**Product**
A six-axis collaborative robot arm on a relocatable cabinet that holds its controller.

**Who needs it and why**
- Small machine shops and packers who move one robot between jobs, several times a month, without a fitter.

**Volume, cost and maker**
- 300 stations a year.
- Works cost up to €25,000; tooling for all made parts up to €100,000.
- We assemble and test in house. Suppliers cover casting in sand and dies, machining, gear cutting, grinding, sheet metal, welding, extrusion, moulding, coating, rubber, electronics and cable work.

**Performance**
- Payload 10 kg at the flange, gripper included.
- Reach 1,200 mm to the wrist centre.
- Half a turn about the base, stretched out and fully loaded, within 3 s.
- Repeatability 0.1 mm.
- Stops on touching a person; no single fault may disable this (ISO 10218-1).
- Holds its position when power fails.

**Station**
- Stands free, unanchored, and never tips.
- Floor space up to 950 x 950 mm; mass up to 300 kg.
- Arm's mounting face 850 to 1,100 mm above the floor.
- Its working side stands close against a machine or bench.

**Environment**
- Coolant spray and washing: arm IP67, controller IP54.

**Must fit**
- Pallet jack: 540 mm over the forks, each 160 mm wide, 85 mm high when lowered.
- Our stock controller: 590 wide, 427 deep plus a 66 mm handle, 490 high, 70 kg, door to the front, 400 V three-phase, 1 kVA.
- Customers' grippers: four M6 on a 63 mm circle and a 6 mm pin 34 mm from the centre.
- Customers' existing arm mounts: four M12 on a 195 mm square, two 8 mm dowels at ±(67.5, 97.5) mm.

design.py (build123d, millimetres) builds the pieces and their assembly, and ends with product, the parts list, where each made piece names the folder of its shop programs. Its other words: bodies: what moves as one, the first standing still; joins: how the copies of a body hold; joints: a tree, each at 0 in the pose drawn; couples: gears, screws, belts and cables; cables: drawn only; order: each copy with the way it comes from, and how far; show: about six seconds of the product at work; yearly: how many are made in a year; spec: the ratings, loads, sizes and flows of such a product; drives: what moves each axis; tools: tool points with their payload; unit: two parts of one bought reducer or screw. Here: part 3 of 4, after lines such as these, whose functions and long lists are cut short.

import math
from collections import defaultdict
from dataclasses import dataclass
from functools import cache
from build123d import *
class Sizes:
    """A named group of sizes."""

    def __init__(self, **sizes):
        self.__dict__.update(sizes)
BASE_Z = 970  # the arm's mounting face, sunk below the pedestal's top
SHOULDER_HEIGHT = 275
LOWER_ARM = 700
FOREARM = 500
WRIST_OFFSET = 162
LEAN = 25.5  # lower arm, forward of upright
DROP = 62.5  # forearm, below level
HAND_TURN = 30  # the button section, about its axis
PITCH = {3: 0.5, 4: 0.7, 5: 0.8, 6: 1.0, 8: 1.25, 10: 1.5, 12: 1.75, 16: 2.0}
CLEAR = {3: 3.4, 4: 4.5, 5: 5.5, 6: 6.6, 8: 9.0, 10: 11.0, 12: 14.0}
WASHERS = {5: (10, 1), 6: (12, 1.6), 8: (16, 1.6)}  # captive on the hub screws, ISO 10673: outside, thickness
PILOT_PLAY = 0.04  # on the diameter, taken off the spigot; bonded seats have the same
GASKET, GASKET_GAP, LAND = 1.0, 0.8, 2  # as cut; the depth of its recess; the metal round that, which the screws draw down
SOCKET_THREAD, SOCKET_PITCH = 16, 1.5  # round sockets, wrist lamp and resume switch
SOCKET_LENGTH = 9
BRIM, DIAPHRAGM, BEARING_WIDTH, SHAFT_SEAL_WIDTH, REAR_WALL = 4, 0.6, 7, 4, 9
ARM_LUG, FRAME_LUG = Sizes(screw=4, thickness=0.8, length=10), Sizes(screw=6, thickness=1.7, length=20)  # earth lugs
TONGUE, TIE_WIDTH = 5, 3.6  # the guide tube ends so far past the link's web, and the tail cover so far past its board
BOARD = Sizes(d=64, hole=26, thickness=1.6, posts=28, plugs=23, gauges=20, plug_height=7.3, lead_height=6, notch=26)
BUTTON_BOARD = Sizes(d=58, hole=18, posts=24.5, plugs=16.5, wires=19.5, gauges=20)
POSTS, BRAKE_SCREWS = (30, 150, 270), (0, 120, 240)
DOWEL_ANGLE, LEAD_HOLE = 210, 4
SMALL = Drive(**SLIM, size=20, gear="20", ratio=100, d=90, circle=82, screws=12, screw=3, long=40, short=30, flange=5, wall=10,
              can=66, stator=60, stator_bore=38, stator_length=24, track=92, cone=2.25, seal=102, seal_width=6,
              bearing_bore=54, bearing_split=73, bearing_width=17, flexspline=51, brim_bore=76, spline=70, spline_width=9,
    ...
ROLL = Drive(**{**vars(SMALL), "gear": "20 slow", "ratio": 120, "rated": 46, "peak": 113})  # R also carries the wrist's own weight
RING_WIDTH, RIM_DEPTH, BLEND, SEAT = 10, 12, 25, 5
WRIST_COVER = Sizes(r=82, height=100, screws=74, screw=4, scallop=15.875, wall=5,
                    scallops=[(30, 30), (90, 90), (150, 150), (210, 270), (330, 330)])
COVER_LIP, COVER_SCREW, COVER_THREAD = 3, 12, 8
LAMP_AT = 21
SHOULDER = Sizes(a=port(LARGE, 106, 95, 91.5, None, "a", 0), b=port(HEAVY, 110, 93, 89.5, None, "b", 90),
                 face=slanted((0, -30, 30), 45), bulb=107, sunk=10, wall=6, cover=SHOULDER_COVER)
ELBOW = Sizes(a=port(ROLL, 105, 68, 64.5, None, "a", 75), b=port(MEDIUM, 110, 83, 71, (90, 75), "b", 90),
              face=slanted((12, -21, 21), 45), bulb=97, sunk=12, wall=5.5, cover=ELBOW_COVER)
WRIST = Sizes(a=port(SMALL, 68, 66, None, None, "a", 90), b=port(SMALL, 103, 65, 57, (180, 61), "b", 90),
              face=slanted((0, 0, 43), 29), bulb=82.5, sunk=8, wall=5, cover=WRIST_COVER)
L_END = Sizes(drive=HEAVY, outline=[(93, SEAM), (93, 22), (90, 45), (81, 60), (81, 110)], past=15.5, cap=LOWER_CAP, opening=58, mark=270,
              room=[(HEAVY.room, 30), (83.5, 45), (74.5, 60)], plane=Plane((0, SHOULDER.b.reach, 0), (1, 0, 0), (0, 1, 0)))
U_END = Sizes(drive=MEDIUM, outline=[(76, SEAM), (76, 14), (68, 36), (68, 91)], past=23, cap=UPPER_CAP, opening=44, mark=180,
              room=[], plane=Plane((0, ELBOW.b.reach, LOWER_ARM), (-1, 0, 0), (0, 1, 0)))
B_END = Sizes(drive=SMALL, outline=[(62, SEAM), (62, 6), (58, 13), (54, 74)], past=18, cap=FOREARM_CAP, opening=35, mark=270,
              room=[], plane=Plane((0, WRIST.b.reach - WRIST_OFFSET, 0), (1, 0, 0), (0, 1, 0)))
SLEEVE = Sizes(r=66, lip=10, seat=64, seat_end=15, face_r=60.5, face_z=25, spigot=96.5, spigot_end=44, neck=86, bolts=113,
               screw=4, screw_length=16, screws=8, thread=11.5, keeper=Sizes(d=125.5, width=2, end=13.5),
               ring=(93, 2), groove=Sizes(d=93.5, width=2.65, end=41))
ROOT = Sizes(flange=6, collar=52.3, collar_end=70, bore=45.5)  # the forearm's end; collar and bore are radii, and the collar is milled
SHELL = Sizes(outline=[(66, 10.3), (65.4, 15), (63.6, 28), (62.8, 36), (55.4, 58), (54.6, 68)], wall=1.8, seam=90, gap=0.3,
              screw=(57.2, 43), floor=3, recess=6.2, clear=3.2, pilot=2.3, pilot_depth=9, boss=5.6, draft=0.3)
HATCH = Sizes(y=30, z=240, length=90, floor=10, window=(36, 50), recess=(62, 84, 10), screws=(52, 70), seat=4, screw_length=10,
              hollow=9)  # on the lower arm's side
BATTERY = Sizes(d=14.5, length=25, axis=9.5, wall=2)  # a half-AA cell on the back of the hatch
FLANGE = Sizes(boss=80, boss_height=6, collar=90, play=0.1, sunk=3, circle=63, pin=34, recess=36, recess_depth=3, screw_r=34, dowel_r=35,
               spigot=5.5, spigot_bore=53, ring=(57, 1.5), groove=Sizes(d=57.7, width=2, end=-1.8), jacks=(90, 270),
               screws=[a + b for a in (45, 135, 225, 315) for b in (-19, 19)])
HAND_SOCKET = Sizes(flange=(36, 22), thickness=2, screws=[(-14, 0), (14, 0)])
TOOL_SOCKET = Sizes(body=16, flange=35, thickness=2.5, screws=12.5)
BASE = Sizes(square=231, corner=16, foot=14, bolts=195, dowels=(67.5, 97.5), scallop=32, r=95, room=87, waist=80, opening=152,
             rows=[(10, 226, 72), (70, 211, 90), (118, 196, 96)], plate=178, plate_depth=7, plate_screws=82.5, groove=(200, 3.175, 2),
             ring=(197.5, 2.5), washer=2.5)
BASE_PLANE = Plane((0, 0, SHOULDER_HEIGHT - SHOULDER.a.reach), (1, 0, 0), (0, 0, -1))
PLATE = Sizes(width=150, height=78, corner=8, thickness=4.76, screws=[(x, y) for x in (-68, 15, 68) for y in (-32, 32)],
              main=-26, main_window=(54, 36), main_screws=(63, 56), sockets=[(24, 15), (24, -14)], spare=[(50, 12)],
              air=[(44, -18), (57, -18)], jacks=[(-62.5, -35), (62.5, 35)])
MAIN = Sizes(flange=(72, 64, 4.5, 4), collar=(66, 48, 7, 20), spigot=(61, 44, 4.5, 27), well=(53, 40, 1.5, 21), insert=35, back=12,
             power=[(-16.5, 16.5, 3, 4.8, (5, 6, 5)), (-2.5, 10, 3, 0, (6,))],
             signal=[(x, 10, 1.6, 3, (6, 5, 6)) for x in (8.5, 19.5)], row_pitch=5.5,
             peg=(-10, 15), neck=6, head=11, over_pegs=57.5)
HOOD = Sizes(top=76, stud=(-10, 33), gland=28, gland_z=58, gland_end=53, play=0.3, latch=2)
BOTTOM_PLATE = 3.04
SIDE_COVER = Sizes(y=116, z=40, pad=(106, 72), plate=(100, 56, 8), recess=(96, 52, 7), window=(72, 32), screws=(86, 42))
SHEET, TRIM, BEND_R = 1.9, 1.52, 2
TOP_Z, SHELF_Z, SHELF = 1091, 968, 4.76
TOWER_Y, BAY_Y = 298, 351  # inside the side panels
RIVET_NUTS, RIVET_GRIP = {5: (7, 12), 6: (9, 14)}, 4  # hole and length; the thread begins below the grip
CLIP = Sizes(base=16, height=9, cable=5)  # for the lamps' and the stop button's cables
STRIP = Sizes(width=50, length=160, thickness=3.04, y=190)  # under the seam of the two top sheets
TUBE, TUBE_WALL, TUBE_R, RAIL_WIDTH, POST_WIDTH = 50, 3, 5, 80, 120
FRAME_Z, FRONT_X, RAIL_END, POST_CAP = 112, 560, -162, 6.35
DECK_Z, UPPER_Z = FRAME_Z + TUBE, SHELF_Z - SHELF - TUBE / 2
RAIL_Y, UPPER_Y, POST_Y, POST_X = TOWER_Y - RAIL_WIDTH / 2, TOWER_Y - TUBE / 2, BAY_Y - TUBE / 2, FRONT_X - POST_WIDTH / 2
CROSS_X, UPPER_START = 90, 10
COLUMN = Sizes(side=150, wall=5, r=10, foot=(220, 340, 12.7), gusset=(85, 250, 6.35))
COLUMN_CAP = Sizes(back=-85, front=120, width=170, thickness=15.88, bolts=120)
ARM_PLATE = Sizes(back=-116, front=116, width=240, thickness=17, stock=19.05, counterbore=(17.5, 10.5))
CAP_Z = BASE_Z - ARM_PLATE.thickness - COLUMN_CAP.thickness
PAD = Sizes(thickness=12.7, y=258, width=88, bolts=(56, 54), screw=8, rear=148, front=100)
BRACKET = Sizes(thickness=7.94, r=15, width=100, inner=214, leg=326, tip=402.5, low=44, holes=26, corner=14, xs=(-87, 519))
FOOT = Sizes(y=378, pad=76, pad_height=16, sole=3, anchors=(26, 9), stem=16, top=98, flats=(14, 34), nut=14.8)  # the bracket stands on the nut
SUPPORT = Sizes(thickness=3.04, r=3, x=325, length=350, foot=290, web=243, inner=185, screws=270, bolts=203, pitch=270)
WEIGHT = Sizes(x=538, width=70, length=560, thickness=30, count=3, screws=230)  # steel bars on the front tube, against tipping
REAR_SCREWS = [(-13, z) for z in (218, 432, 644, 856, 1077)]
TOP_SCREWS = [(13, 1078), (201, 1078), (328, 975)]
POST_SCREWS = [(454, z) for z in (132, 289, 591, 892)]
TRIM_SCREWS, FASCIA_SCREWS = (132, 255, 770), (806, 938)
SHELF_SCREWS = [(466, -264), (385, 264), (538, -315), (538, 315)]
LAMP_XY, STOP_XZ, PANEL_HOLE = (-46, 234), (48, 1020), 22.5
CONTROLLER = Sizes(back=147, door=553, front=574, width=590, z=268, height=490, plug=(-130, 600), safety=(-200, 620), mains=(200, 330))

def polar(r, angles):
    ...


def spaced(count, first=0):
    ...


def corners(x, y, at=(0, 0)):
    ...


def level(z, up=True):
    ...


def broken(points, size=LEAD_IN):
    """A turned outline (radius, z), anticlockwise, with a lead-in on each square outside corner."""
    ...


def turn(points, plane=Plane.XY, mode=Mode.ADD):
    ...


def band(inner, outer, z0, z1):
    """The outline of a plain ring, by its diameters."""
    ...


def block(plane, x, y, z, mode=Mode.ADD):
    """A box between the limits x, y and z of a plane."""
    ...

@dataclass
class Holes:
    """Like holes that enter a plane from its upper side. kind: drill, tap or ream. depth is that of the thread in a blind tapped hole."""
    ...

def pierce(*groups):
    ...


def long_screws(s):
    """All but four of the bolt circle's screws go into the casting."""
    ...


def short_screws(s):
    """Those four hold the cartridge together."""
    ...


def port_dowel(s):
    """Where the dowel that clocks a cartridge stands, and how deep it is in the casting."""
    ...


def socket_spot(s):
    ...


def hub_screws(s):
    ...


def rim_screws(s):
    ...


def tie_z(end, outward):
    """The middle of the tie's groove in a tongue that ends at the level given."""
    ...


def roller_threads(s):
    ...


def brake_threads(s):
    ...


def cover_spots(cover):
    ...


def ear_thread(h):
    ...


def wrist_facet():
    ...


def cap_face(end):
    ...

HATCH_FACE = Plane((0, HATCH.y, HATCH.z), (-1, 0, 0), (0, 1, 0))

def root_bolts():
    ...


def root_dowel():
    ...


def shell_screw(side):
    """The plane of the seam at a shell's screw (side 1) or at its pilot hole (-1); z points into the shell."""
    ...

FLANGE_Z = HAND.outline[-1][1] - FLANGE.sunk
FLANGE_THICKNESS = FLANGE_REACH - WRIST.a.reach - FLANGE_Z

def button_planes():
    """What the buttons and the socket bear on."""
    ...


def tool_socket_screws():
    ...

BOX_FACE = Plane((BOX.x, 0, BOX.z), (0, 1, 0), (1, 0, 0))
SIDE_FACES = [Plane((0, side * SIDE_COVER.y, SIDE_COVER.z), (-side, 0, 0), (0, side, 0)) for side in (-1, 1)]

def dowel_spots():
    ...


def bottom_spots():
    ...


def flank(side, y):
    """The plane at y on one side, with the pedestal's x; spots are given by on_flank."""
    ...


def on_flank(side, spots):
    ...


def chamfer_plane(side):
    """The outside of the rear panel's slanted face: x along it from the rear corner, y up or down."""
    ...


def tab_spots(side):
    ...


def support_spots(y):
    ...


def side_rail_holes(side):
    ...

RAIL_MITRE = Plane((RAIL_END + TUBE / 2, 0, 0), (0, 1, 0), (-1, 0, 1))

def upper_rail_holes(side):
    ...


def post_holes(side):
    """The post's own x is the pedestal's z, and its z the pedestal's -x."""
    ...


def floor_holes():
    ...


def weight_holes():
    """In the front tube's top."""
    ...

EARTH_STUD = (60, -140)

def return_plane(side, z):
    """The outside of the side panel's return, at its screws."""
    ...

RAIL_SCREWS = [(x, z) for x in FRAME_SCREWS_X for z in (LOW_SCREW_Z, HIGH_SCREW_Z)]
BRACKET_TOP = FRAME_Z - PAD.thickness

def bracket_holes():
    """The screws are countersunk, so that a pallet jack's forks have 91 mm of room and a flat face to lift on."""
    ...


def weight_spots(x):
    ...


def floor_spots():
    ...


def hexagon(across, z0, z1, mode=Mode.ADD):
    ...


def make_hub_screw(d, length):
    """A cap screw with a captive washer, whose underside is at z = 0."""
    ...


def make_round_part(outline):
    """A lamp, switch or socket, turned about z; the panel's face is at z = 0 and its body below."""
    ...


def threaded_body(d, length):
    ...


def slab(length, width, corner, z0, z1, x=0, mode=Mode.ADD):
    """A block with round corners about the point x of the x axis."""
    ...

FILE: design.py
def latch_pegs(spot):
    """A headed peg on each long side of the connector."""
    x, z = spot
    neck, end = MAIN.collar[1] / 2 + HOOD.latch + 2 * HOOD.play, MAIN.over_pegs / 2
    for side in (-1, 1):
        turn([(0, neck - 4), (MAIN.neck / 2, neck - 4), (MAIN.neck / 2, neck), (MAIN.head / 2, neck), (MAIN.head / 2, end), (0, end)],
             Plane((x, 0, z), (1, 0, 0), (0, side, 0)))


def make_main_socket():
    """Four inserts stand in its well: two power inserts for the motors' phases, and two signal inserts for brakes, bus and encoders."""
    w, h = PLATE.main_window
    floor, top = MAIN.well[3], MAIN.spigot[3] - 1
    with BuildPart() as part:
        slab(w - 1, h - 1, 4, -MAIN.back, 0)
        for length, width, corner, height in (MAIN.flange, MAIN.collar, MAIN.spigot):
            slab(length, width, corner, 0, height)
        latch_pegs(MAIN.peg)
        slab(*MAIN.well, top + 1, mode=Mode.SUBTRACT)
        for x, width, contact, across, columns in MAIN.power + MAIN.signal:
            slab(width, MAIN.insert, 1, floor, top, x)
            poles = [(x + (k - (len(columns) - 1) / 2) * across, (n - (count - 1) / 2) * MAIN.row_pitch)
                     for k, count in enumerate(columns) for n in range(count)]
            pierce(Holes(level(top), poles, contact, top - floor - 1))
        pierce(Holes(level(MAIN.flange[3]), corners(*PLATE.main_screws), CLEAR[3], MAIN.flange[3]))
    return part.part


def make_hood():
    """The robot cable's plug. Its skirt goes over the socket's spigot, and its cable leaves toward -x, away from the round sockets."""
    length, width, corner, top = MAIN.spigot
    with BuildPart() as part:
        slab(*MAIN.collar, HOOD.top)
        slab(length + HOOD.play, width + HOOD.play, corner, MAIN.collar[3], top + HOOD.play, mode=Mode.SUBTRACT)
        latch_pegs(HOOD.stud)
        turn(band(0, HOOD.gland, 0, HOOD.gland_end), Plane((0, 0, HOOD.gland_z), z_dir=(-1, 0, 0)))
    return part.part


def make_plug_latch():
    """A stirrup that slides under the heads of the socket's and the hood's pegs; the detents in its slots are left out"""
    t, x, y = HOOD.latch, MAIN.collar[0] / 2, MAIN.collar[1] / 2 + HOOD.play
    low, high = MAIN.peg[1] - 8, HOOD.stud[1] + 8
    with BuildPart() as part:
        block(Plane.XY, (-x - t, MAIN.peg[0] + 14), (-y - t, y + t), (low, high))
        block(Plane.XY, (-x, x), (-y, y), (low, high), Mode.SUBTRACT)
        with BuildSketch(Plane.XZ):
            with Locations(*[(peg + 10, z) for peg, z in (MAIN.peg, HOOD.stud)]):
                SlotCenterToCenter(20, MAIN.neck + PILOT_PLAY)
        extrude(amount=y + t, both=True, mode=Mode.SUBTRACT)
    return part.part


def make_battery():
    with BuildPart() as part:
        with Locations((0, 0, BATTERY.axis)):
            Cylinder(BATTERY.d / 2, BATTERY.length, rotation=(90, 0, 0))
    return part.part


def make_battery_clip():
    """Its spring jaws, which close over the cell, are drawn as a plain cradle"""
    b = BATTERY
    with BuildPart() as part:
        Box(b.d + 2 * b.wall, b.length + 2 * b.wall, b.axis, align=(Align.CENTER, Align.CENTER, Align.MIN))
        add(make_battery(), mode=Mode.SUBTRACT)
    return part.part


def make_panel_lamp():
    return make_round_part([*threaded_body(22, 36), (15, 0), (15, 11), (13, 14), (0, 14)])


def make_stop_button():
    return make_round_part([*threaded_body(22, 44), (15, 0), (15, 9), (10, 11), (10, 17), (18, 19), (18, 27), (14, 32), (0, 33)])


def make_stop_collar():
    return make_round_part([(PANEL_HOLE / 2, 0), (31, 0), (31, 1.5), (29, 2.5), (PANEL_HOLE / 2, 2.5)])


def anchor_holes():
    r, d = FOOT.anchors
    return Holes(level(FOOT.pad_height), polar(r, spaced(2)), d, FOOT.pad_height)


def make_foot_pad():
    """Its two lugs take M8 floor anchors, where the user wants them."""
    r, h, low = FOOT.pad / 2, FOOT.pad_height, FOOT.sole
    with BuildPart() as part:
        turn([(0, low), (r, low), (r, 6), (r - 3, 9), (r - 14, 11), (15, h), (0, h)])
        with Locations(*[(x, y, low) for x, y in anchor_holes().spots]):
            Cylinder(7, h - 2 - low, align=(Align.CENTER, Align.CENTER, Align.MIN))
        pierce(anchor_holes())
    return part.part

def make_foot_sole():
    r = FOOT.pad / 2
    with BuildPart() as part:
        turn([(0, 0), (r - 1.5, 0), (r - 0.5, 1), (r - 0.5, FOOT.sole), (0, FOOT.sole)])
        pierce(anchor_holes())
    return part.part


def make_foot_stem():
    with BuildPart() as part:
        turn([(0, FOOT.pad_height), (10, FOOT.pad_height), (10, 19), (FOOT.stem / 2, 21), (FOOT.stem / 2, FOOT.top - 1.5),
              (FOOT.stem / 2 - 1.5, FOOT.top), (0, FOOT.top)])
        hexagon(19, 20, 27)
        across, length = FOOT.flats
        for side in (-1, 1):
            block(Plane.XY, (side * across / 2, side * across), (-across, across), (FOOT.top - length, FOOT.top), Mode.SUBTRACT)
    return part.part


def make_earth_lug(lug):
    d = lug.screw
    with BuildPart() as part:
        turn(band(d + 0.3, 2 * d, 0, lug.thickness))
        block(Plane.XY, (0.8 * d, lug.length), (-0.4 * d, 0.4 * d), (0, lug.thickness))
    return part.part


# The controller is one bought unit. On its door, x is the pedestal's y and y its z
DOOR = Plane((CONTROLLER.front, 0, 0), (0, 1, 0), (1, 0, 0))
DOOR_PANELS = [((-248, -126), (323, 694)), ((41, 258), (323, 694))]
ISOLATOR, LOCK, VENT, HOOK_Y = (-206, 627), (-206, 507), ((55, 142), (392, 627)), 200
# The pendant's hook, as root and prong: height, from and to out of the door, width
PENDANT_HOOK = [[(604, 2, 8, 14), (626, 2, 29, 24), (646, 2, 42, 36)], [(645, 26, 41, 35), (668, 39, 52, 48), (690, 50, 59, 58)]]
CABLE_HOOK = Sizes(low=438, high=500, out=46, width=28)
VENT_SCREWS = [(71, 664), (152, 623), (153, 496), (151, 393), (199, 594), (217, 400), (234, 367), (210, 517), (225, 601)]
VENT_SEAMS = Sizes(y=(144, 630), z=386, width=1.2, depth=0.8)  # beside the louvres, and from the foot of that to the panel's edge
VENT_LABEL, DOOR_HOLE = ((217, 233), (511, 527)), (-258, 315)  # a recess in the wide panel; a small hole low in the door


def controller_threads():
    return Holes(level(CONTROLLER.z, False), support_spots(SUPPORT.bolts) + support_spots(-SUPPORT.bolts), 8, 16, "tap")


def make_controller():
    c = CONTROLLER
    with BuildPart() as part:
        block(Plane.XY, (c.back, c.door - 2), (-c.width / 2, c.width / 2), (c.z, c.z + c.height))
        block(Plane.XY, (c.door - 2, c.door), (5 - c.width / 2, c.width / 2 - 5), (c.z + 5, c.z + c.height - 5))
        block(Plane.XY, (c.door, c.front), (-c.width / 2, c.width / 2), (c.z, c.z + c.height))
        chamfer(part.faces().sort_by(Axis.X)[-1].edges(), 9)
        for z in (c.z + 60, c.z + c.height - 75):
            turn(band(0, 8, z - 16, z + 16), Plane((c.front, c.width / 2 - 14, 0)))
        for y, z in (c.plug, c.safety):
            block(Plane.XY, (c.back - 50, c.back), (y - 22, y + 22), (z - 70, z))
        turn(broken(band(14, 30, 0, 28), 2), Plane((c.back, *c.mains), z_dir=(-1, 0, 0)))  # gland for the mains lead
        pierce(controller_threads(), Holes(DOOR, [DOOR_HOLE], 4, 5))
    return part.part


def make_switch_panel():
    """The door's narrow panel, with the isolator's case."""
    (x0, x1), (y0, y1) = DOOR_PANELS[0]
    with BuildPart() as part:
        with BuildSketch():
            with Locations(((x0 + x1) / 2, (y0 + y1) / 2)):
                RectangleRounded(x1 - x0, y1 - y0, 7)
        extrude(amount=3)
        with BuildSketch(level(3)):
            with Locations(ISOLATOR):
                RectangleRounded(70, 70, 5)
        extrude(amount=40, taper=2)
        turn(band(0, 52, 43, 49), Plane((*ISOLATOR, 0)))
        block(Plane((*ISOLATOR, 0)), (-36, 30), (-7, 7), (49, 66))
    return part.part


def make_door_lock():
    with BuildPart() as part:
        turn([(0, 3), (16, 3), (16, 5), (13, 8), (9, 8), (9, 5), (0, 5)])
        block(Plane.XY, (-1.5, 1.5), (-6, 6), (5, 8))
    return part.part


def make_vent_panel():
    """The door's wide panel, with its louvres, seams and screws' heads, and the two hooks for the pendant and its cable."""
    (x0, x1), (y0, y1) = DOOR_PANELS[1]
    (v0, v1), (w0, w1) = VENT
    with BuildPart() as part:
        with BuildSketch():
            with Locations(((x0 + x1) / 2, (y0 + y1) / 2)):
                RectangleRounded(x1 - x0, y1 - y0, 7)
        extrude(amount=3)
        (seam, top), z, sunk = VENT_SEAMS.y, VENT_SEAMS.z, (3 - VENT_SEAMS.depth, 3)
        for across, up in (((seam, seam + VENT_SEAMS.width), (z, top)), ((seam, x1), (z, z + VENT_SEAMS.width)), VENT_LABEL):
            block(Plane.XY, across, up, sunk, Mode.SUBTRACT)
        for spot in VENT_SCREWS:
            turn([(0, 3), (3.5, 3), (3.5, 4), (2, 5), (0, 5)], Plane((*spot, 0)))
        with BuildSketch(Plane.YZ.offset(v0)):
            with Locations(((w0 + w1) / 2, 3)):
                with GridLocations((w1 - w0) / 30, 1, 30, 1):
                    Polygon((-2.5, 0), (2.5, 0), (-1.5, 4), (-2.5, 4), align=None)
        extrude(amount=v1 - v0)
        for rows in PENDANT_HOOK:
            for height, near, far, width in rows:
                with BuildSketch(Plane.XZ.offset(-height)):
                    with Locations((HOOK_Y, (near + far) / 2)):
                        RectangleRounded(width, far - near, 2.5)
            loft()
        with Locations((HOOK_Y, height, far)):
            with GridLocations(width / 5, 1, 4, 1):
                Box(5, 18, 40, mode=Mode.SUBTRACT)
        height, near, far, width = PENDANT_HOOK[0][-1]
        with Locations((HOOK_Y, height, (near + far) / 2 - 7)):  # slots in the root's top
            with GridLocations(width / 5, 1, 4, 1):
                Box(4, 12, 18, mode=Mode.SUBTRACT)
        h = CABLE_HOOK
        with BuildPart() as fin:
            with BuildSketch(Plane.YZ.offset(HOOK_Y)):
                with BuildLine():
                    Polyline((h.low, h.out), (h.low, 0), (h.high, 0))
                    RadiusArc((h.high, 0), (h.low, h.out), h.low - h.high - 5)
                make_face()
            extrude(amount=h.width / 2, both=True)
            fillet(fin.edges().filter_by(GeomType.CIRCLE), 10)
    return part.part


# ---------------------------------------------------------------- where the links stand
BASE_AT = Pos(0, 0, BASE_Z)
SHOULDER_AT = BASE_AT * Pos(0, 0, SHOULDER_HEIGHT)
LOWER_ARM_AT = SHOULDER_AT * Rot(0, -LEAN, 0)
ELBOW_AT = LOWER_ARM_AT * Pos(0, 0, LOWER_ARM) * Rot(0, LEAN + 90 - DROP, 0)
FOREARM_AT = ELBOW_AT * Pos(0, 0, -FOREARM)
WRIST_AT = FOREARM_AT * Pos(0, -WRIST_OFFSET, 0) * Rot(0, DROP - 90, 0)
SLEEVE_AT = ELBOW_AT * ELBOW.a.plane.location
HAND_AT = WRIST_AT * Rot(0, 0, HAND_TURN) * WRIST.a.plane.location
FLANGE_AT = HAND_AT * Pos(0, 0, FLANGE_Z)
FLIP = Rot(180, 0, 0)


def joint(axis, housing_at, p, case, link, out):
    """case: the body that holds the cartridge, which stands at 'fixed'. link: the body on its sensor, which stands at 'out'."""
    return Sizes(axis=axis, port=p, drive=p.drive, case=case, link=link, rotor=f"{axis} rotor",
                 fixed=housing_at * p.plane.location, out=out)


AXES = {j.axis: j for j in (
    joint("S", SHOULDER_AT, SHOULDER.a, "shoulder", "pedestal", BASE_AT * BASE_PLANE.location),
    joint("L", SHOULDER_AT, SHOULDER.b, "shoulder", "lower arm", LOWER_ARM_AT * L_END.plane.location),
    joint("U", ELBOW_AT, ELBOW.b, "elbow", "lower arm", LOWER_ARM_AT * U_END.plane.location),
    joint("R", ELBOW_AT, ELBOW.a, "elbow", "forearm", SLEEVE_AT),
    joint("B", WRIST_AT, WRIST.b, "wrist", "forearm", FOREARM_AT * B_END.plane.location),
    joint("T", WRIST_AT, WRIST.a, "wrist", "hand", HAND_AT),
)}
INWARD = "SUB"  # the joints that the harness passes from the link into the housing

# ---------------------------------------------------------------- every copy, its body, its joins and its step in the order
PLACES, BODIES, JOINS, PIECES = defaultdict(list), defaultdict(list, pedestal=[]), [], {}
WHITE, BLUE, BLACK = "#f1f2f5 paint", "#0b36c4 paint", "black plastic"
# Base, housings and links are heat-treated to T6 before they are machined; their routes leave that step out
CAST, BAR, STEEL, PANEL = "aluminium A356", "aluminium 6061-T6", "mild steel S235", "steel DC01"
ALLOY_STEEL, BEARING_STEEL = "alloy steel 42CrMo4", "bearing steel 100Cr6"


def made(name, material, finish):
    PIECES[name] = {"folder": name.lower().replace(" ", "_"), "material": material, "finish": finish}
    return name


def bought(name, sold_as, finish=None, **more):
    PIECES[name] = {"bought": sold_as, **({"finish": finish} if finish else {}), **more}
    return name


def thread(male, d, z0, z1, pitch=None):
    return {"male": male, "d": d, "pitch": pitch or PITCH[d], "from": [0, 0, z0], "to": [0, 0, z1]}


def tapped(holes):
    return [{"male": False, "d": holes.d, "pitch": holes.lead, "from": list(a.position), "to": list(b.position)}
            for a, b in zip(holes.places(), holes.places(-holes.depth))]


def fit(name, body, *places):
    """Enters copies of a piece, and gives their names."""
    names = [f"{name}-{len(PLACES[name]) + k + 1}" for k in range(len(places))]
    PLACES[name] += places
    BODIES[body] += names
    return names


def copies(name, shape):
    return [at * shape for at in PLACES[name]]


def join(kind, names, *hosts):
    JOINS.extend([name, host[0], kind] for name in names for host in hosts)
    return names


def point(at, x=0, y=0, z=0):
    return (at * Pos(x, y, z)).position


def way(at, sign=1):
    return [round(sign * c, 6) for c in point(at, z=1) - point(at)]


def put(names, toward, travel):
    return {"put": names, "from": list(toward), "travel": travel}


def group(name, steps, toward, travel):
    return [{"group": name, "steps": steps}, put(["@" + name], toward, travel)]


SCREW_NAMES = {"ISO4762": "Cap screw", "ISO7380": "Button screw", "ISO10642": "Countersunk screw", "ISO7045": "Pan screw",
               "TAPPING": "Tapping screw"}


def screws(standard, d, length, body, places, outside=None):
    """The step that drives like, parallel screws, with thread locker: black class 12.9, or stainless where they are given a name for the outside."""
    size = f"{d}x{length}" if standard == "TAPPING" else f"M{d}x{length}"
    name, sold_as = f"{outside + ' screw' if outside else SCREW_NAMES[standard]} {size}", f"{standard} {size}"
    if outside:
        bought(name, sold_as, WHITE if outside == "Cover" else "stainless steel", material="stainless steel 304")
    else:
        bought(name, sold_as, "blackened steel")
    return put(fit(name, body, *places), way(places[0]), length + 2)


def on(at, spots, z=0, turn=Rot(0, 0, 0)):
    return [at * Pos(x, y, z) * turn for x, y in spots]


def lip_seal(shaft, outer, width, body, at, host, grams):
    name = bought(f"Lip seal {shaft}x{outer}", f"rotary shaft seal {shaft}x{outer}x{width}", "black rubber",
                  material="rubber NBR", grams=grams)
    return join("press", fit(name, body, at), host)


def dowel_step(d, length, body, host, places):
    name = bought(f"Dowel {d}x{length}", f"ISO2338 {d}x{length}")
    return put(join("press", fit(name, body, *places), host), way(places[0]), 15)


def o_ring(name, bore, cord, body, at, toward):
    return put(fit(bought(name, f"ORING {bore}x{cord}", "black rubber"), body, at), toward, 10)


def board_steps(name, body, at, spots, z, length, stud=6):
    """Three standoffs on the level z of a cartridge's frame, a board on them, and its screws."""
    standoff = bought(f"Standoff M3x{length}", f"hexagon standoff M3x{length}, male and female", "brass",
                      material="brass C360", grams=length / 5,
                      threads=[thread(True, 3, 0, -stud), thread(False, 3, length, length - 4.2)])
    seat, posts = at * Pos(0, 0, z), on(at, spots, z)
    return [put(fit(standoff, body, *posts), way(seat), stud + 2),
            put(fit(made(name, "FR4", "green plastic"), body, seat * Pos(0, 0, length)), way(seat), 90),
            screws("ISO7045", 3, 5, body, [post * Pos(0, 0, length + BOARD.thickness) for post in posts])]


def buy(body, at, name, sold_as, finish, material, grams, **more):
    """Enters one copy of a bought piece."""
    return fit(bought(name, sold_as, finish, material=material, grams=grams, **more), body, at)


def motor_steps(j):
    """Stator, rotor and adapter flange, into the motor housing."""
    s, at, n, g, out = j.drive, j.fixed, j.drive.size, j.drive.grams, way(j.fixed)
    motor = f"frameless servo motor {s.stator}x{s.stator_length}, 200 V {s.watts} W, {s.motor_torque} Nm"
    ball = f"BEARING {s.ball}" if s.shaft < 30 else f"ball bearing {s.ball}, {s.shaft}x{s.ball_d}x{BEARING_WIDTH}"
    j.can = fit(made(f"Motor housing {n}", BAR, "aluminium"), j.case, at)
    adapter = fit(made(f"Adapter flange {n}", BAR, "aluminium"), j.case, at)
    j.shaft = fit(made(f"Rotor shaft {n}", ALLOY_STEEL, "steel"), j.rotor, at)
    j.stator = buy(j.case, at, f"Stator {n}", motor, "copper", "electrical steel M270-35A", g.stator)
    j.magnets = buy(j.rotor, at, f"Magnet ring {n}", motor, "dark grey paint", "steel C45", g.magnets)
    rotor = [put(j.shaft, out, 10), put(join("glue", j.magnets, j.shaft), out, 100)]
    for z, seat, side, travel in ((s.floor_z - BEARING_WIDTH, j.can, -1, 40), (s.front_bearing_z, adapter, 1, 70)):
        inner = buy(j.rotor, at * Pos(0, 0, z), f"Bearing {s.ball} inner", ball, "steel", BEARING_STEEL, round(0.4 * s.ball_grams))
        outer = buy(j.case, at * Pos(0, 0, z), f"Bearing {s.ball} outer", ball, "steel", BEARING_STEEL, round(0.6 * s.ball_grams))
        rotor.append(put(join("press", inner, j.shaft) + join("glue", outer, seat), way(at, side), travel))
    seal = lip_seal(s.shaft, s.shaft_seal, SHAFT_SEAL_WIDTH, j.case, at * Pos(0, 0, s.shaft_seal_z), adapter, 4)
    return [
        put(j.can, out, 10),
        put(join("glue", j.stator, j.can), out, 45),
        *group(j.rotor, rotor, out, 90),
        *group(f"{j.axis} adapter", [put(adapter, out, 10), put(seal, out, 10)], out, 70),
    ]


def gear_steps(j):
    """The reducer and the output bearing. From the adapter to the circular spline, each is centred on the one before."""
    s, at, n, g, out = j.drive, j.fixed, j.drive.size, j.drive.grams, way(j.fixed)
    gear = f"strain wave reducer, hat type component set, size {n}, {s.ratio}:1"
    roller = f"crossed roller bearing {s.bearing_bore}x{s.track}x{s.bearing_width + 1} with spigots, lip seal, seal track and mounting holes"
    flexspline = buy(j.case, at, f"Flexspline {s.gear}", gear, "steel", ALLOY_STEEL, g.flexspline)
    j.spline = buy(j.link, j.out, f"Circular spline {s.gear}", gear, "blackened steel", "ductile iron", g.spline)
    j.generator = buy(j.rotor, at, f"Wave generator {s.gear}", gear, "steel", BEARING_STEEL, g.generator)
    outer = buy(j.case, at, f"Output bearing {n} outer", roller, "steel", BEARING_STEEL, g.outer)
    inner = buy(j.link, j.out, f"Output bearing {n} inner", roller, "steel", BEARING_STEEL, g.inner, threads=tapped(roller_threads(s)))
    seal = buy(j.case, at, f"Output bearing {n} seal", roller, "black rubber", "rubber NBR", round(s.bearing_split / 100, 1))
    clip = buy(j.rotor, at * Pos(0, 0, s.clip_z), f"Circlip {s.family}", f"circlip DIN 471 {s.nose}x{s.clip[1] - 0.1:.1f}",
               "blackened steel", "spring steel", s.clip_grams, flexible=True)
    return [
        put(flexspline, out, 60),
        put(outer + inner + join("press", seal, outer), out, 55),
        screws("ISO4762", s.screw, s.short, j.case, on(at, short_screws(s), s.spline_z - 1)),
        put(join("press", j.generator, j.shaft), out, 30),
        put(clip, out, 10),
        put(j.spline, out, 30),
    ]


def output_steps(j):
    """The torque sensor with its gauges, dowel, guide tube and seal, onto the gear's output."""
    s, at, out = j.drive, j.out, way(j.fixed)
    sensor = fit(made(f"Torque sensor {s.size}", "aluminium 7075-T6", "aluminium"), j.link, at)
    j.tube = fit(made(f"Guide tube {s.size}", "acetal (POM)", "white plastic"), j.link, j.fixed)
    dowel_at = on(at, polar(s.hub_circle / 2, [DOWEL_ANGLE]), s.link_z - s.dowel_length / 2)
    strip = f"foil strain gauge strip for a {s.hub} mm tube, four shear rosettes in two full bridges of 1 kOhm, each with a six-core lead"
    gauges = buy(j.link, at * Pos(0, 0, s.gauge_z), f"Strain gauges {s.size}", strip, "orange plastic", "PET", round(s.hub / 300, 1))
    seal = lip_seal(s.nose, s.nose_seal, SHAFT_SEAL_WIDTH, j.link, at * Pos(0, 0, s.sensor_z + 4.5) * FLIP, sensor, 3)
    steps = [
        put(sensor, out, 10),
        put(join("glue", gauges, sensor), out, 25),
        dowel_step(s.dowel, s.dowel_length, j.link, sensor, dowel_at),
        put(join("press", j.tube, sensor), out, 165),
        put(seal, way(j.fixed, -1), 140),
    ]
    bolts = screws("ISO4762", s.screw, s.rim_screw, j.link, on(at, rim_screws(s), s.sensor_z + s.rim))
    return [*group(f"{j.axis} sensor", steps, out, 140), bolts]


def tail_steps(j):
    """Brake, encoder, tail cover and board, behind the motor. Each is piloted on the one before, and none is bonded.

    The ring nut is drawn to 10 Nm, with thread locker, while a mandrel in the shaft's open nose holds the rotor."""
    s, at, n, g, back = j.drive, j.fixed, j.drive.size, j.drive.grams, way(j.fixed, -1)
    plug = "latching panel socket, 2 x 3 poles at 3 mm pitch, 600 V 12 A"
    brake = f"spring-applied brake 24 V 6 W, {s.brake_torque} Nm, size {s.brake}"
    encoder = f"absolute hollow-shaft kit encoder 20 bit, 5 V, bore {s.stub}"
    behind, board_at = at * Pos(0, 0, s.encoder_z), at * Pos(0, 0, s.board_z) * Rot(0, 180, 0)
    magnet = buy(j.case, at, f"Brake {n}", brake, "blackened steel", STEEL, g.brake, threads=tapped(brake_threads(s)))
    disc = buy(j.rotor, at, f"Brake disc {n}", brake, "steel", "steel C45", g.disc)
    hub = buy(j.rotor, at * Pos(0, 0, s.hub_z), f"Brake hub {n}", brake, "steel", "steel C45", round(0.9 * s.shaft))
    head = buy(j.case, behind, f"Encoder {s.family}", encoder, BLACK, "PBT-GF30", 18)
    ring = buy(j.rotor, at * Pos(0, 0, s.ring_z), f"Encoder ring {s.family}", encoder, "steel", "stainless steel 430", round(0.75 * s.shaft))
    nut = fit(made(f"Ring nut {s.family}", "steel C45", "blackened steel"), j.rotor, at * Pos(0, 0, s.ring_z))
    j.cover = fit(made(f"Tail cover {s.family}", "PA6", BLACK), j.case, behind)
    socket = buy(j.case, behind * Pos(*socket_spot(s)[0]), "Motor socket", plug, BLACK, "PA6", 2)
    return [
        put(magnet + disc + hub, back, 25),
        screws("ISO4762", 3, 16, j.case, on(at, polar(s.brake / 2 - 4, BRAKE_SCREWS), s.brake_z + 3.5, FLIP)),
        put(head + ring, back, 15),
        put(nut, back, 10),
        put(j.cover, back, 15),
        put(join("snap", socket, j.cover), back, 15),
        put(fit(made("Joint board", "FR4", "green plastic"), j.case, board_at), back, 20),
        screws("ISO7045", 3, 20, j.case, on(board_at, polar(BOARD.posts, POSTS), BOARD.thickness)),
    ]


def cartridge(j):
    """Builds a drive on the bench, slides it into its housing and screws it down."""
    # The faces of its stack, and all threads and sockets that pass through a wall, get liquid gasket, which is not drawn
    s, steps = j.drive, [*motor_steps(j), *gear_steps(j), *tail_steps(j), *output_steps(j)]
    bolts = screws("ISO4762", s.screw, s.long, j.case, on(j.fixed, long_screws(s), s.spline_z - 1))
    return [*group(f"{j.axis} drive", steps, way(j.fixed), 80), bolts]


def housing_steps(name, at, axes, rings):
    body = name.lower()
    casting = fit(made(f"{name} housing", CAST, WHITE), body, at)
    steps = [put(casting, (0, 0, 1), 10)]
    for j in (AXES[axis] for axis in axes):
        if j.axis in rings:
            steps.append(put(join("glue", fit(made(f"Blue ring {j.axis}", BAR, BLUE), body, j.fixed), casting), way(j.fixed), 15))
        spot, depth = port_dowel(j.drive)
        steps += [dowel_step(j.drive.dowel, j.drive.dowel_length, body, casting, on(j.fixed, spot, -depth)), *cartridge(j)]
    return steps


def link_steps(name, material, at, axes):
    """A link with the large seal pressed into each of its mouths."""
    body = AXES[axes[0]].link
    link = fit(made(name, material, WHITE), body, at)
    steps = [put(link, (0, 0, 1), 10)]
    for j in (AXES[axis] for axis in axes):
        s = j.drive
        steps.append(put(lip_seal(s.track, s.seal, s.seal_width, body, j.out * Pos(0, 0, s.seal_z + s.seal_width) * FLIP, link, s.grams.seal),
                         way(j.out, -1), 30))
    return link, steps


HOUSINGS = {"shoulder": (SHOULDER_AT, SHOULDER), "elbow": (ELBOW_AT, ELBOW), "wrist": (WRIST_AT, WRIST)}


def link_lug(axis):
    """A lug's tail points along its x, here toward the axis."""
    j = AXES[axis]
    r, angle = j.drive.earth
    return j.out * Rot(0, 0, angle) * Pos(r, 0, j.drive.web_z) * Rot(0, 0, 180)


def housing_lug(body):
    at, h = HOUSINGS[body]
    return at * ear_thread(h).places()[0] * Rot(0, 0, 180)


def lug_steps(body, at):
    """The lug lies on bare metal, which is masked for painting."""
    return [put(buy(body, at, "Link earth lug", "ring cable lug M4 for two wires of 1 mm2", "tin", "copper", 0.5), way(at), 10),
            screws("ISO7380", ARM_LUG.screw, 6, body, [at * Pos(0, 0, ARM_LUG.thickness)])]


TIES = dict(zip("SLURBT", (32, 40, 25, 20, 20, "hand")))  # one article, named for the bundle that it is drawn round


def tie_step(axis, body, z, tongue):
    """Where the harness runs inward through a cartridge, the bundle and its tie lie mirrored."""
    at = AXES[axis].fixed * Pos(0, 0, z) * Rot(0, 180 * (axis in INWARD), 0)
    tie = buy(body, at, f"Cable tie {TIES[axis]}", f"cable tie {TIE_WIDTH} mm", BLACK, "PA6", 0.5)
    return {"put": join("tie", tie, tongue), "in_place": "tied"}


def sensor_steps(axis):
    """Screws a link to a sensor's hub, ties the harness down, earths the link, and fits the sensor's board."""
    j = AXES[axis]
    s, name, size = j.drive, *(("Button board", BUTTON_BOARD) if axis == "T" else ("Sensor board", BOARD))
    d, length = s.hub_screw, s.hub_length
    screw = bought(f"Hub screw M{d}x{length}", f"socket head cap screw M{d}x{length}, class 12.9, with captive hardened washer",
                   "blackened steel", material=ALLOY_STEEL, grams=round(make_hub_screw(d, length).volume * 0.00785, 1),
                   threads=[thread(True, d, 0, WASHERS[d][1] - length)])
    return [put(fit(screw, j.link, *on(j.out, hub_screws(s), s.web_z)), way(j.out), length + 2),
            tie_step(axis, j.link, tie_z(s.web_z + TONGUE, 1), j.tube), *lug_steps(j.link, link_lug(axis)),
            *board_steps(name, j.link, j.out, polar(size.posts, POSTS), s.web_z, s.standoff)]


def gasket_step(name, body, face):
    return put(fit(made(f"{name} gasket", "silicone", "#d9dbe0 rubber"), body, face * Pos(0, 0, (GASKET_GAP - GASKET) / 2)), way(face), 20)


def cover_steps(name, cover, body, at, fittings=()):
    """fittings: the steps that screw parts into the cover, on the bench."""
    lid = put(fit(made(name, CAST, WHITE), body, at), way(at), 40)
    return [gasket_step(name, body, at), *(group(name.lower(), [lid, *fittings], way(at), 40) if fittings else [lid]),
            screws("ISO4762", cover.screw, COVER_SCREW, body, on(at, cover_spots(cover), SEAT), "Cover")]


def screwed_in(name, sold_as, finish, body, places, d=SOCKET_THREAD, length=SOCKET_LENGTH, pitch=SOCKET_PITCH,
               material="brass C360", grams=20):
    bought(name, sold_as, finish, material=material, grams=grams, threads=[thread(True, d, 0, -length, pitch)])
    return put(fit(name, body, *places), way(places[0]), length + 4)


CONNECTORS_AT = BASE_AT * BOX_FACE.location * Pos(0, 0, PLATE.thickness)
BOTTOM_AT = BASE_AT * Pos(0, 0, BASE.plate_depth - GASKET_GAP - BOTTOM_PLATE)
WRIST_COVER_AT = WRIST_AT * WRIST.face.location
LAMP_PLACE, RESUME_PLACE = WRIST_COVER_AT * Pos(0, LAMP_AT, WRIST_COVER.height), WRIST_COVER_AT * wrist_facet().location
HATCH_AT = FOREARM_AT * HATCH_FACE.location
BATTERY_AT = HATCH_AT * Pos(0, 0, HATCH.hollow) * FLIP
TOOL_SOCKET_AT = FLANGE_AT * Pos(0, 0, FLANGE_THICKNESS - FLANGE.recess_depth)
UP, DOWN, AHEAD, BEHIND = (0, 0, 1), (0, 0, -1), (1, 0, 0), (-1, 0, 0)


def base_steps():
    """Shoulder and base go together on the bench, since the base is screwed on and closed from below."""
    p, main = "pedestal", CONNECTORS_AT * Pos(PLATE.main, 0)
    _, steps = link_steps("Base", CAST, BASE_AT, "S")
    connector = ("modular robot connector with slide latch and earth, power inserts 16 + 6 poles 500 V 16 A, "
                 "signal inserts 2 x 17 poles 250 V 10 A")
    sides = []
    for at in (BASE_AT * face.location for face in SIDE_FACES):
        sides += [gasket_step("Side cover", p, at * Pos(0, 0, -GASKET_GAP)),
                  put(fit(made("Side cover", "aluminium 5052-H32", WHITE), p, at), way(at), 20),
                  screws("ISO4762", 4, COVER_SCREW, p, on(at, corners(*SIDE_COVER.screws), BOTTOM_PLATE))]
    return [
        *housing_steps("Shoulder", SHOULDER_AT, "SL", "SL"), *group("base", steps, DOWN, 105), *sensor_steps("S"), *sides,
        gasket_step("Connector", p, BASE_AT * BOX_FACE.offset(-GASKET_GAP).location),
        put(fit(made("Connector plate", "aluminium 5052-H32", "aluminium"), p, CONNECTORS_AT * Pos(0, 0, -PLATE.thickness)), AHEAD, 20),
        screws("ISO4762", 4, COVER_SCREW, p, on(CONNECTORS_AT, PLATE.screws)),
        put(buy(p, main, "Main socket", connector, "grey paint", "aluminium A380", 160), AHEAD, 20),
        screws("ISO7045", 3, 8, p, on(main, corners(*PLATE.main_screws), MAIN.flange[3])),
        # Only the user cable's socket is wired, and the air ports are plugged: spare wires and hoses are left out
        screwed_in("Round socket", "round panel socket M16, IP67", "nickel", p, on(CONNECTORS_AT, PLATE.sockets)),
        screwed_in("Spare socket", "round panel socket M16, low, IP67", "nickel", p, on(CONNECTORS_AT, PLATE.spare), grams=16),
        screwed_in("Air port", "blanking plug M5", "nickel", p, on(CONNECTORS_AT, PLATE.air, 0, Rot(0, 0, 90)), 5, 4, 0.8, grams=3),
        gasket_step("Bottom", p, BASE_AT * Pos(0, 0, BASE.plate_depth) * FLIP),
        put(fit(made("Bottom plate", "aluminium 5052-H32", WHITE), p, BOTTOM_AT), DOWN, 15),
        screws("ISO7380", 4, 10, p, on(BOTTOM_AT, bottom_spots(), 0, FLIP)),
        o_ring("Base O ring", *BASE.ring, p, BASE_AT * Pos(0, 0, BASE.groove[2] / 2), DOWN),
    ]


def arm_steps():
    """From the lower arm outward."""
    steps = [*group("lower arm", link_steps("Lower arm", CAST, LOWER_ARM_AT, "LU")[1], way(AXES["L"].out), 105), *sensor_steps("L")]
    steps += [*group("elbow", housing_steps("Elbow", ELBOW_AT, "UR", "UR"), way(AXES["U"].out, -1), 90), *sensor_steps("U")]
    sleeve, root = link_steps("Forearm sleeve", BAR, SLEEVE_AT, "R")
    steps += [*group("sleeve", root, way(SLEEVE_AT), 75), *sensor_steps("R")]
    steps += [o_ring("Sleeve O ring", *SLEEVE.ring, "forearm", SLEEVE_AT * Pos(0, 0, SLEEVE.groove.end - SLEEVE.groove.width / 2), way(SLEEVE_AT)),
              dowel_step(ROLL.dowel, ROLL.dowel_length, "forearm", sleeve, on(SLEEVE_AT, root_dowel(), SLEEVE.face_z - ROLL.dowel_length / 2)),
              *group("forearm", link_steps("Forearm", CAST, FOREARM_AT, "B")[1], way(SLEEVE_AT), 70)]
    bolts = screws("ISO4762", SLEEVE.screw, SLEEVE.screw_length, "forearm", on(SLEEVE_AT, root_bolts(), SLEEVE.face_z + ROOT.flange))
    steps += [{"put": [name], "path": [list(Vector(bolts["from"]) * bolts["travel"]), list(point(SLEEVE_AT, x, y) - point(SLEEVE_AT))]}
              for name, (x, y) in zip(bolts["put"], root_bolts())]
    halves = [SLEEVE_AT * Rot(0, 0, angle) for angle in spaced(2, SHELL.seam)]
    for at in halves:
        shell = fit(made("Sleeve shell", "ABS", "#f1f2f5 plastic"), "forearm", at)
        steps.append(put(join("clamp", shell, sleeve), way(at * shell_screw(1).location), 70))
    steps += [screws("TAPPING", 2.9, 9.5, "forearm", [at * shell_screw(1).offset(SHELL.floor).location]) for at in halves]
    steps += [*group("wrist", housing_steps("Wrist", WRIST_AT, "BT", "B"), way(AXES["B"].out, -1), 75), *sensor_steps("B")]
    section, hand = link_steps("Button section", BAR, HAND_AT, "T")
    *buttons, socket = (HAND_AT * plane.location for plane in button_planes())
    for at in buttons:
        hand.append(put(join("glue", buy("hand", at, "Teach button", "flush piezo button 19 mm, 24 V, IP67", WHITE, "PC", 5), section), way(at), 12))
    hand += [put(buy("hand", socket, "Hand socket", "two-pole flange socket 19 mm, 24 V, IP67", "nickel", "brass C360", 18), way(socket), 12),
             screws("ISO10642", 3, 8, "hand", on(socket, HAND_SOCKET.screws, HAND_SOCKET.thickness), "Flange")]
    flange = [put(fit(made("Tool flange", "steel C45", "blackened steel"), "hand", FLANGE_AT), UP, 10),
              o_ring("Flange O ring", *FLANGE.ring, "hand", FLANGE_AT * Pos(0, 0, FLANGE.groove.end - FLANGE.groove.width / 2), UP)]
    steps += [*group("hand", hand, DOWN, 75), *sensor_steps("T"),
              dowel_step(SMALL.dowel, SMALL.dowel_length, "hand", section, [FLANGE_AT * Pos(FLANGE.dowel_r, 0, -SMALL.dowel_length / 2)]),
              *group("flange", flange, DOWN, 20),
              screws("ISO4762", 4, 16, "hand", on(FLANGE_AT, polar(FLANGE.screw_r, FLANGE.screws), FLANGE_THICKNESS - 4.5), "Flange"),
              # The socket is wired outside and pushed home without turning; the spare cable goes back into its loop in the wrist
              put(buy("hand", TOOL_SOCKET_AT, "Tool socket", "flange socket 16 mm, Ethernet and user wires, IP67", "nickel", "brass C360", 30),
                  DOWN, 15),
              screws("ISO10642", 3, 8, "hand", on(TOOL_SOCKET_AT, tool_socket_screws(), TOOL_SOCKET.thickness), "Flange")]
    steps += [tie_step(axis, j.case, tie_z(j.drive.tail_z, -1), j.cover) for axis, j in AXES.items()]
    fittings = {"wrist": [screwed_in("Wrist lamp", "LED dome lamp with a brass body M16, 24 V 0.5 W, IP67", "#0c8a1c plastic", "wrist",
                                     [LAMP_PLACE], length=14, grams=22),
                          screwed_in("Resume switch", "push button M16, 24 V, IP67", "#d5d8de paint", "wrist", [RESUME_PLACE], length=14,
                                     material="stainless steel 303", grams=18)]}
    for body, (at, h) in HOUSINGS.items():
        steps += lug_steps(body, housing_lug(body))
        steps += cover_steps(f"{body.title()} cover", h.cover, body, at * h.face.location, fittings.get(body))
    for name, body, at, end in (("Lower cap", "lower arm", LOWER_ARM_AT, L_END), ("Upper cap", "lower arm", LOWER_ARM_AT, U_END),
                                ("Forearm cap", "forearm", FOREARM_AT, B_END)):
        steps += cover_steps(name, end.cap, body, at * cap_face(end).location)
    lithium = "primary lithium cell ER14250, 3.6 V 1.2 Ah, with protection and leads"
    hatch = fit(made("Hatch", CAST, WHITE), "forearm", HATCH_AT)
    clip = buy("forearm", BATTERY_AT, "Battery clip", "bond-on clip for a half-AA cell", BLACK, "PA6", 3)
    cell = buy("forearm", BATTERY_AT, "Encoder battery", lithium, "#303a8c plastic", "stainless steel 304", 10)
    lid = [put(hatch, UP, 10), put(join("glue", clip, hatch), way(BATTERY_AT), 20), put(join("clamp", cell, clip), way(BATTERY_AT), 15)]
    return steps + [
        gasket_step("Hatch", "forearm", HATCH_AT * Pos(0, 0, -GASKET_GAP)),
        *group("hatch", lid, way(HATCH_AT), 30),
        screws("ISO4762", 3, HATCH.screw_length, "forearm", on(HATCH_AT, corners(*HATCH.screws), HATCH.seat), "Cover")]


SIDES = {-1: "near", 1: "far"}
ACROSS, UPRIGHT = Rot(0, 0, 90), Rot(0, -90, 0)
HALVES = (Rot(0, 0, 180), Rot(0, 0, 0))


def rivet_nut_step(host, at, holes):
    d = next(d for d, (hole, _) in RIVET_NUTS.items() if hole == holes.d)
    name = bought(f"Rivet nut M{d}", f"flush-head blind rivet nut M{d}", "zinc steel", material=STEEL, grams=0.6 * d - 1.2,
                  threads=[thread(False, d, -RIVET_GRIP, -RIVET_NUTS[d][1])])
    places = [at * place for place in holes.places()]
    return put(join("crimp", fit(name, "pedestal", *places), host), way(places[0]), 16)


def clip_step(host, at):
    clip = buy("pedestal", at, "Cable clip", f"self-adhesive cable clip for {CLIP.cable} mm", BLACK, "PA6", 0.8)
    return put(join("glue", clip, host), way(at), 10)


STOP_CLIP_AT = Pos(STOP_XZ[0], 0, UPPER_Z) * flank(1, TUBE - TOWER_Y).location

LAMP_CLIPS_AT = [Pos(0, 0, 910) * chamfer_plane(side).location * Pos(67, 0, -SHEET) * FLIP for side in SIDES]


def frame_steps():
    """The frame is MIG-welded in a fixture, and coated afterwards; then it gets its rivet nuts."""
    steps, fittings, z = [], [], FRAME_Z + TUBE / 2

    def weld(name, at, toward, *hosts, nuts=()):
        names = join("weld", fit(made(name, STEEL, BLUE), "pedestal", at), *hosts)
        steps.append(put(names, toward, 60))
        fittings.extend(rivet_nut_step(names, at, holes) for holes in nuts)
        return names

    front = weld("Front tube", Pos(FRONT_X - TUBE / 2, 0, z) * ACROSS, UP, nuts=floor_holes() + weight_holes())
    rails = {side: weld(f"Side rail {word}", Pos(0, side * RAIL_Y, z), UP, front, nuts=side_rail_holes(side))
             for side, word in SIDES.items()}
    cross = [weld("Rear tube", Pos(-CROSS_X, 0, z) * ACROSS, UP, *rails.values()),
             weld("Cross tube", Pos(CROSS_X, 0, z) * ACROSS, UP, *rails.values(), nuts=floor_holes())]
    foot = weld("Column foot", Pos(0, 0, DECK_Z), UP, *cross)
    column = weld("Column", UPRIGHT, UP, foot)
    for side, half in zip(SIDES, HALVES):
        weld("Gusset", half * Plane((-COLUMN.gusset[2] / 2, COLUMN.side / 2, DECK_Z + COLUMN.foot[2]), (0, 1, 0), (1, 0, 0)).location, UP,
             foot, column)
        weld("Rail cap", Pos(0, side * RAIL_Y, z) * RAIL_MITRE.location, way(RAIL_MITRE.location), rails[side])
        weld("Rear pad", Pos(BRACKET.xs[0], 0, BRACKET_TOP) * half * Pos(0, PAD.y), DOWN, rails[side])
        weld("Front pad", Pos(BRACKET.xs[1], 0, BRACKET_TOP) * half * Pos(0, PAD.y), DOWN, rails[side], front)
    cap = weld("Column cap", Pos(0, 0, CAP_Z), UP, column)
    posts = {side: weld(f"Post {word}", Pos(POST_X, side * POST_Y, 0) * UPRIGHT, (0, side, 0), front, nuts=post_holes(side))
             for side, word in SIDES.items()}
    top = weld("Upper front tube", Pos(FRONT_X - TUBE / 2, 0, UPPER_Z) * ACROSS, UP, *posts.values())
    brace = weld("Brace tube", Pos(COLUMN_CAP.front + TUBE / 2, 0, UPPER_Z) * ACROSS, UP, cap)
    for side, word in SIDES.items():
        rail = weld(f"Upper rail {word}", Pos(0, side * UPPER_Y, UPPER_Z), UP, top, brace, nuts=upper_rail_holes(side))
        if side < 0:
            fittings.append(clip_step(rail, STOP_CLIP_AT))
        weld("Post cap", Pos(POST_X, side * POST_Y, SHELF_Z - SHELF - POST_CAP) * (Pos(0, 0, POST_CAP) * FLIP if side > 0
                                                                                   else Rot(0, 0, 0)), UP, posts[side])
    return group("frame", steps, UP, 10) + fittings


def clinch_steps(host, places):
    name = bought("Clinch nut", "CLINCH M5")
    return put(join("press", fit(name, "pedestal", *places), host), way(places[0]), 4)


def panel_fitting(name, sold_as, finish, at, length, grams, under=0):
    """A 22 mm lamp or button, and its nut behind the sheet."""
    nut = bought("Panel nut", "locking nut M22 for panel devices", BLACK, material="PA6-GF30", grams=4,
                 threads=[thread(False, 22, 0, 6, 1.5)])
    return [screwed_in(name, sold_as, finish, "pedestal", [at], 22, length, 1.5, "PC", grams),
            put(fit(nut, "pedestal", at * Pos(0, 0, -SHEET - under - 6)), way(at, -1), length)]


STOP_AT = flank(-1, TOWER_Y + SHEET).location * Pos(*STOP_XZ, 0)
LAMPS_AT = [Pos(LAMP_XY[0], side * LAMP_XY[1], TOP_Z) for side in SIDES]
EARTH_AT = Pos(*EARTH_STUD, DECK_Z + COLUMN.foot[2])


def stand_steps():
    """Frame, feet and controller."""
    p, c = "pedestal", CONTROLLER
    steps, plate = frame_steps(), fit(made("Arm plate", STEEL, BLUE), p, Pos(0, 0, BASE_Z - ARM_PLATE.thickness))
    steps += [put(plate, UP, 20),
              screws("ISO4762", 10, 20, p, on(BASE_AT, corners(COLUMN_CAP.bolts, COLUMN_CAP.bolts), -ARM_PLATE.counterbore[1]))]
    brackets = [Pos(x, 0, 0) * half for x in BRACKET.xs for half in HALVES]
    feet = [Pos(x + k * BRACKET.holes, side * FOOT.y, 0) for x, k in zip(BRACKET.xs, (-1, 1)) for side in SIDES]
    steps += [put(fit(made("Foot bracket", "structural steel S355", BLUE), p, *brackets), DOWN, 30),
              screws("ISO10642", PAD.screw, 20, p, [at * place for at in brackets for place in bracket_holes()[1].places()])]
    foot = "swivel levelling foot M16, pad 76 with anti-slip sole and anchor holes, 15 kN"
    for k, at in enumerate(feet):
        parts = (buy(p, at, "Foot pad", foot, "#2b2b2e plastic", "PA6-GF30", 55)
                 + buy(p, at, "Foot sole", foot, "black rubber", "rubber NBR", 15)
                 + buy(p, at, "Foot stem", foot, "zinc steel", "steel C45", 140, threads=[thread(True, FOOT.stem, 27, FOOT.top)]))
        steps += group(f"foot {k + 1}", [put(parts, UP, 10),
                                         put(fit(bought("Lock nut", "ISO4032 M16"), p, at * Pos(0, 0, BRACKET.low - FOOT.nut)), UP, 75)],
                       DOWN, 65)
    supports = [Pos(SUPPORT.x, 0, 0) * half for half in HALVES]
    unit = ("robot controller, 380 to 480 V three-phase 1 kVA, with six servo amplifiers, "
            "24 V supply, safety unit, isolator and breaker, IP54")
    controller = (buy(p, Pos(0, 0, 0), "Controller", unit, "#c6c7c9 paint", PANEL, 69000, threads=tapped(controller_threads()))
                  + buy(p, DOOR.location, "Switch panel", unit, "#3a3e46 plastic", "PC-ABS V0", 450)
                  + buy(p, DOOR.location, "Vent panel", unit, "#3a3e46 plastic", "PC-ABS V0", 480)
                  + buy(p, DOOR.location * Pos(*LOCK), "Door lock", unit, "nickel", "zinc", 22))
    return steps + [
        put(buy(p, EARTH_AT, "Earth lug", "ring cable lug M6 for 4 mm2", "tin", "copper", 2), UP, 10),
        screws("ISO4762", 6, 12, p, [EARTH_AT * Pos(0, 0, FRAME_LUG.thickness)]),
        put(fit(made("Controller support", STEEL, BLUE), p, *supports), UP, 30),
        screws("ISO4762", 6, 16, p, on(Pos(0, 0, DECK_Z + SUPPORT.thickness),
                                       support_spots(SUPPORT.screws) + support_spots(-SUPPORT.screws))),
        *[put([name], UP, 40) for name in fit(made("Front weight", STEEL, BLUE), p,
                                              *[Pos(WEIGHT.x, 0, DECK_Z + k * WEIGHT.thickness) for k in range(WEIGHT.count)])],
        screws("ISO4762", 6, 110, p, on(Pos(0, 0, DECK_Z + WEIGHT.count * WEIGHT.thickness), weight_spots(FRONT_X - TUBE / 2))),
        put(controller, AHEAD, 500), screws("ISO4762", 8, 16, p,
                                            on(Pos(0, 0, c.z - SUPPORT.thickness), controller_threads().spots, 0, FLIP)),
        put(fit(made("Floor plate", PANEL, "#1e1e20 paint"), p, Pos(0, 0, FRAME_Z - SHEET)), DOWN, 20),
        screws("ISO7380", 5, 12, p, on(Pos(0, 0, FRAME_Z - SHEET), floor_spots(), 0, FLIP)),
        dowel_step(8, 20, p, plate, on(BASE_AT, dowel_spots(), -11))]


def panel_steps():
    p = "pedestal"
    rear = fit(made("Rear panel", PANEL, BLUE), p, Pos(0, 0, 0))
    top = fit(made("Top", PANEL, BLUE), p, Pos(0, 0, 0))
    # The rear top is stitch-welded by TIG, and dressed; the strips are spot-welded under it
    lid = fit(made("Rear top", PANEL, BLUE), p, Pos(0, 0, TOP_Z - SHEET))
    strips = fit(made("Top strip", STEEL, BLUE), p, *[Pos(0, side * STRIP.y, TOP_Z - SHEET - STRIP.thickness) for side in SIDES])
    rear_steps = [put(rear, UP, 10), *group("rear top",
                                            [put(join("weld", lid, rear), UP, 10), put(join("weld", strips, lid), DOWN, 10)], UP, 20)]
    top_steps = [put(top, UP, 10)]
    for side in SIDES:
        inside = flank(side, TOWER_Y - SHEET).location
        rear_steps.append(clinch_steps(rear, on(inside, on_flank(side, REAR_SCREWS), 0, FLIP)))
        top_steps.append(clinch_steps(top, on(inside, on_flank(side, TOP_SCREWS), 0, FLIP)))
    for at, clip in zip(LAMPS_AT, LAMP_CLIPS_AT):
        rear_steps += [*panel_fitting("Status lamp", "LED panel lamp 22 mm, 24 V 0.5 W", "#2fe02a plastic", at, 36, 25),
                       clip_step(rear, clip)]
    steps = [*group("rear", rear_steps, BEHIND, 130), screws("ISO7380", 5, 12, p,
            on(Pos(0, 0, DECK_Z + SHEET), tab_spots(-1) + tab_spots(1))), *group("top", top_steps, AHEAD, 230),
             put(fit(made("Shelf", STEEL, BLUE), p, Pos(0, 0, SHELF_Z - SHELF)), UP, 30),
             screws("ISO10642", 5, 16, p, on(Pos(0, 0, SHELF_Z), SHELF_SCREWS[:2])),
             screws("ISO10642", 5, 12, p, on(Pos(0, 0, SHELF_Z), SHELF_SCREWS[2:]))]
    for side, word in SIDES.items():
        panel, nose = fit(made(f"Side panel {word}", PANEL, BLUE), p, Pos(0, 0, 0)), return_plane(side, 0).location
        tower, bay = (flank(side, y + SHEET).location for y in (TOWER_Y, BAY_Y))
        fittings = [put(panel, UP, 10), clinch_steps(panel, on(nose, [(z, 0) for z in TRIM_SCREWS + FASCIA_SCREWS], -SHEET, FLIP))]
        if side < 0:
            fittings.append(put(buy(p, STOP_AT, "Stop collar", "yellow collar 62 mm for an emergency stop", "#e8d51a plastic", "ABS", 7),
                                way(STOP_AT), 10))
            fittings += panel_fitting("Emergency stop", "emergency stop button 22 mm, two normally closed contacts, 24 V",
                                      "#e0282c plastic", STOP_AT * Pos(0, 0, 2.5), 44, 60, 2.5)
        steps += [*group(f"side {word}", fittings, (0, side, 0), 70),
                  screws("ISO7380", 5, 12, p, on(tower, on_flank(side, RAIL_SCREWS)) + on(bay, on_flank(side, POST_SCREWS))),
                  screws("ISO7380", 5, 8, p, on(tower, on_flank(side, REAR_SCREWS + TOP_SCREWS))),
                  put(fit(made(f"Corner trim {word}", PANEL, "#e9ebef paint"), p, Pos(0, 0, 0)), AHEAD, 140),
                  screws("ISO7380", 5, 8, p, on(nose, [(z, 0) for z in TRIM_SCREWS], TRIM))]
    steps.append(put(fit(made("Fascia", PANEL, BLUE), p, Pos(0, 0, 0)), AHEAD, 60))
    return steps + [screws("ISO7380", 5, 8, p, on(return_plane(side, 0).location, [(z, 0) for z in FASCIA_SCREWS], SHEET))
                    for side in SIDES]


ORDER = [*stand_steps(), *group("base and shoulder", base_steps(), UP, 20)]
for side in SIDES:
    seats = on(BASE_AT, corners(BASE.bolts, BASE.bolts)[1 + side : 3 + side], BASE.foot)
    washers = fit(bought("Washer M12", "ISO7089 M12"), "pedestal", *seats)
    bolts = screws("ISO4762", 12, 30, "pedestal", [seat * Pos(0, 0, BASE.washer) for seat in seats])["put"]
    ORDER += [{"put": names, "path": [[0, 0, 32], [side * 150, 0, 0]]} for names in (washers, bolts)]
HOOD_AT = CONNECTORS_AT * Pos(PLATE.main, 0)
ORDER += [put(buy("pedestal", HOOD_AT, "Main plug", PIECES["Main socket"]["bought"], "grey paint", "aluminium A380", 240), AHEAD, 30),
          put(buy("pedestal", HOOD_AT, "Plug latch", PIECES["Main socket"]["bought"], "stainless steel", "stainless steel 304", 65), (0, -1, 0), 45),
          *arm_steps(), *panel_steps()]


# ---------------------------------------------------------------- harness
# Cables are threaded with bare contacts, which are then pushed into keyed, latching plugs; those plugs are not drawn
# Inside the arm nothing is jacketed: a "cable" is loose, fine-stranded ETFE cores or pairs in a braided sleeve, and is drawn as the
# round that they fill. It is greased where it twists, and dry under the ties. At each joint two ties, 130 to 165 mm apart, squeeze the
# bundle onto the saddles of the guide tube and the tail cover, so that neither twist nor pull reaches a plug or a lug.
# It is tied with the joint at the middle of its range and with 5 mm of slack; the slack and the twist are not drawn
BEND = 3.2  # bend radius, in cable diameters
BUS, USER, SIGNAL, EARTH_WIRE, GAUGE_LEAD, LEAD = 3, 6, 2, 1.7, 1, 0.8
EARTH = "#9bc21c rubber"


def cable(d, finish, route):
    """A cable along the corners (body, point) of a route, rounded at each."""
    points = [Vector(p) for _, p in route]
    ways = [(b - a).normalized() for a, b in zip(points, points[1:])]
    through = [(route[0][0], points[0], ways[0])]
    for (body, _), here, a, b in zip(route[1:], points[1:], ways, ways[1:]):
        half = math.acos(min(a.dot(b), 1)) / 2
        back = max(BEND * d * math.tan(half), 4)
        through += [(body, here - a * back, a), (body, here + b * back, b)]
    through.append((route[-1][0], points[-1], ways[-1]))
    kept = [t for t, after in zip(through, through[1:] + [None]) if not after or (after[1] - t[1]).dot(t[2]) > 0.5]
    return {"d": d, "finish": finish, "through": [[body, [round(c, 2) for c in p], [round(c, 4) for c in w]] for body, p, w in kept]}


def leads(route, across, pins=(1, -1)):
    """A red and a black lead, which lie as far across the route as their pins do in the plug."""
    return [cable(LEAD, f"{colour} rubber", [(body, p + across * pin) for body, p in route]) for pin, colour in zip(pins, ("red", "black"))]


def sideways(at):
    return point(at, y=1) - point(at)


# The harness's middle line. Each joint lies on the straight between two corners, where the cables are free to twist.
LOWER_RUN = [point(LOWER_ARM_AT, y=220 - 3.5 * k, z=70 + 140 * k) for k in range(5)]
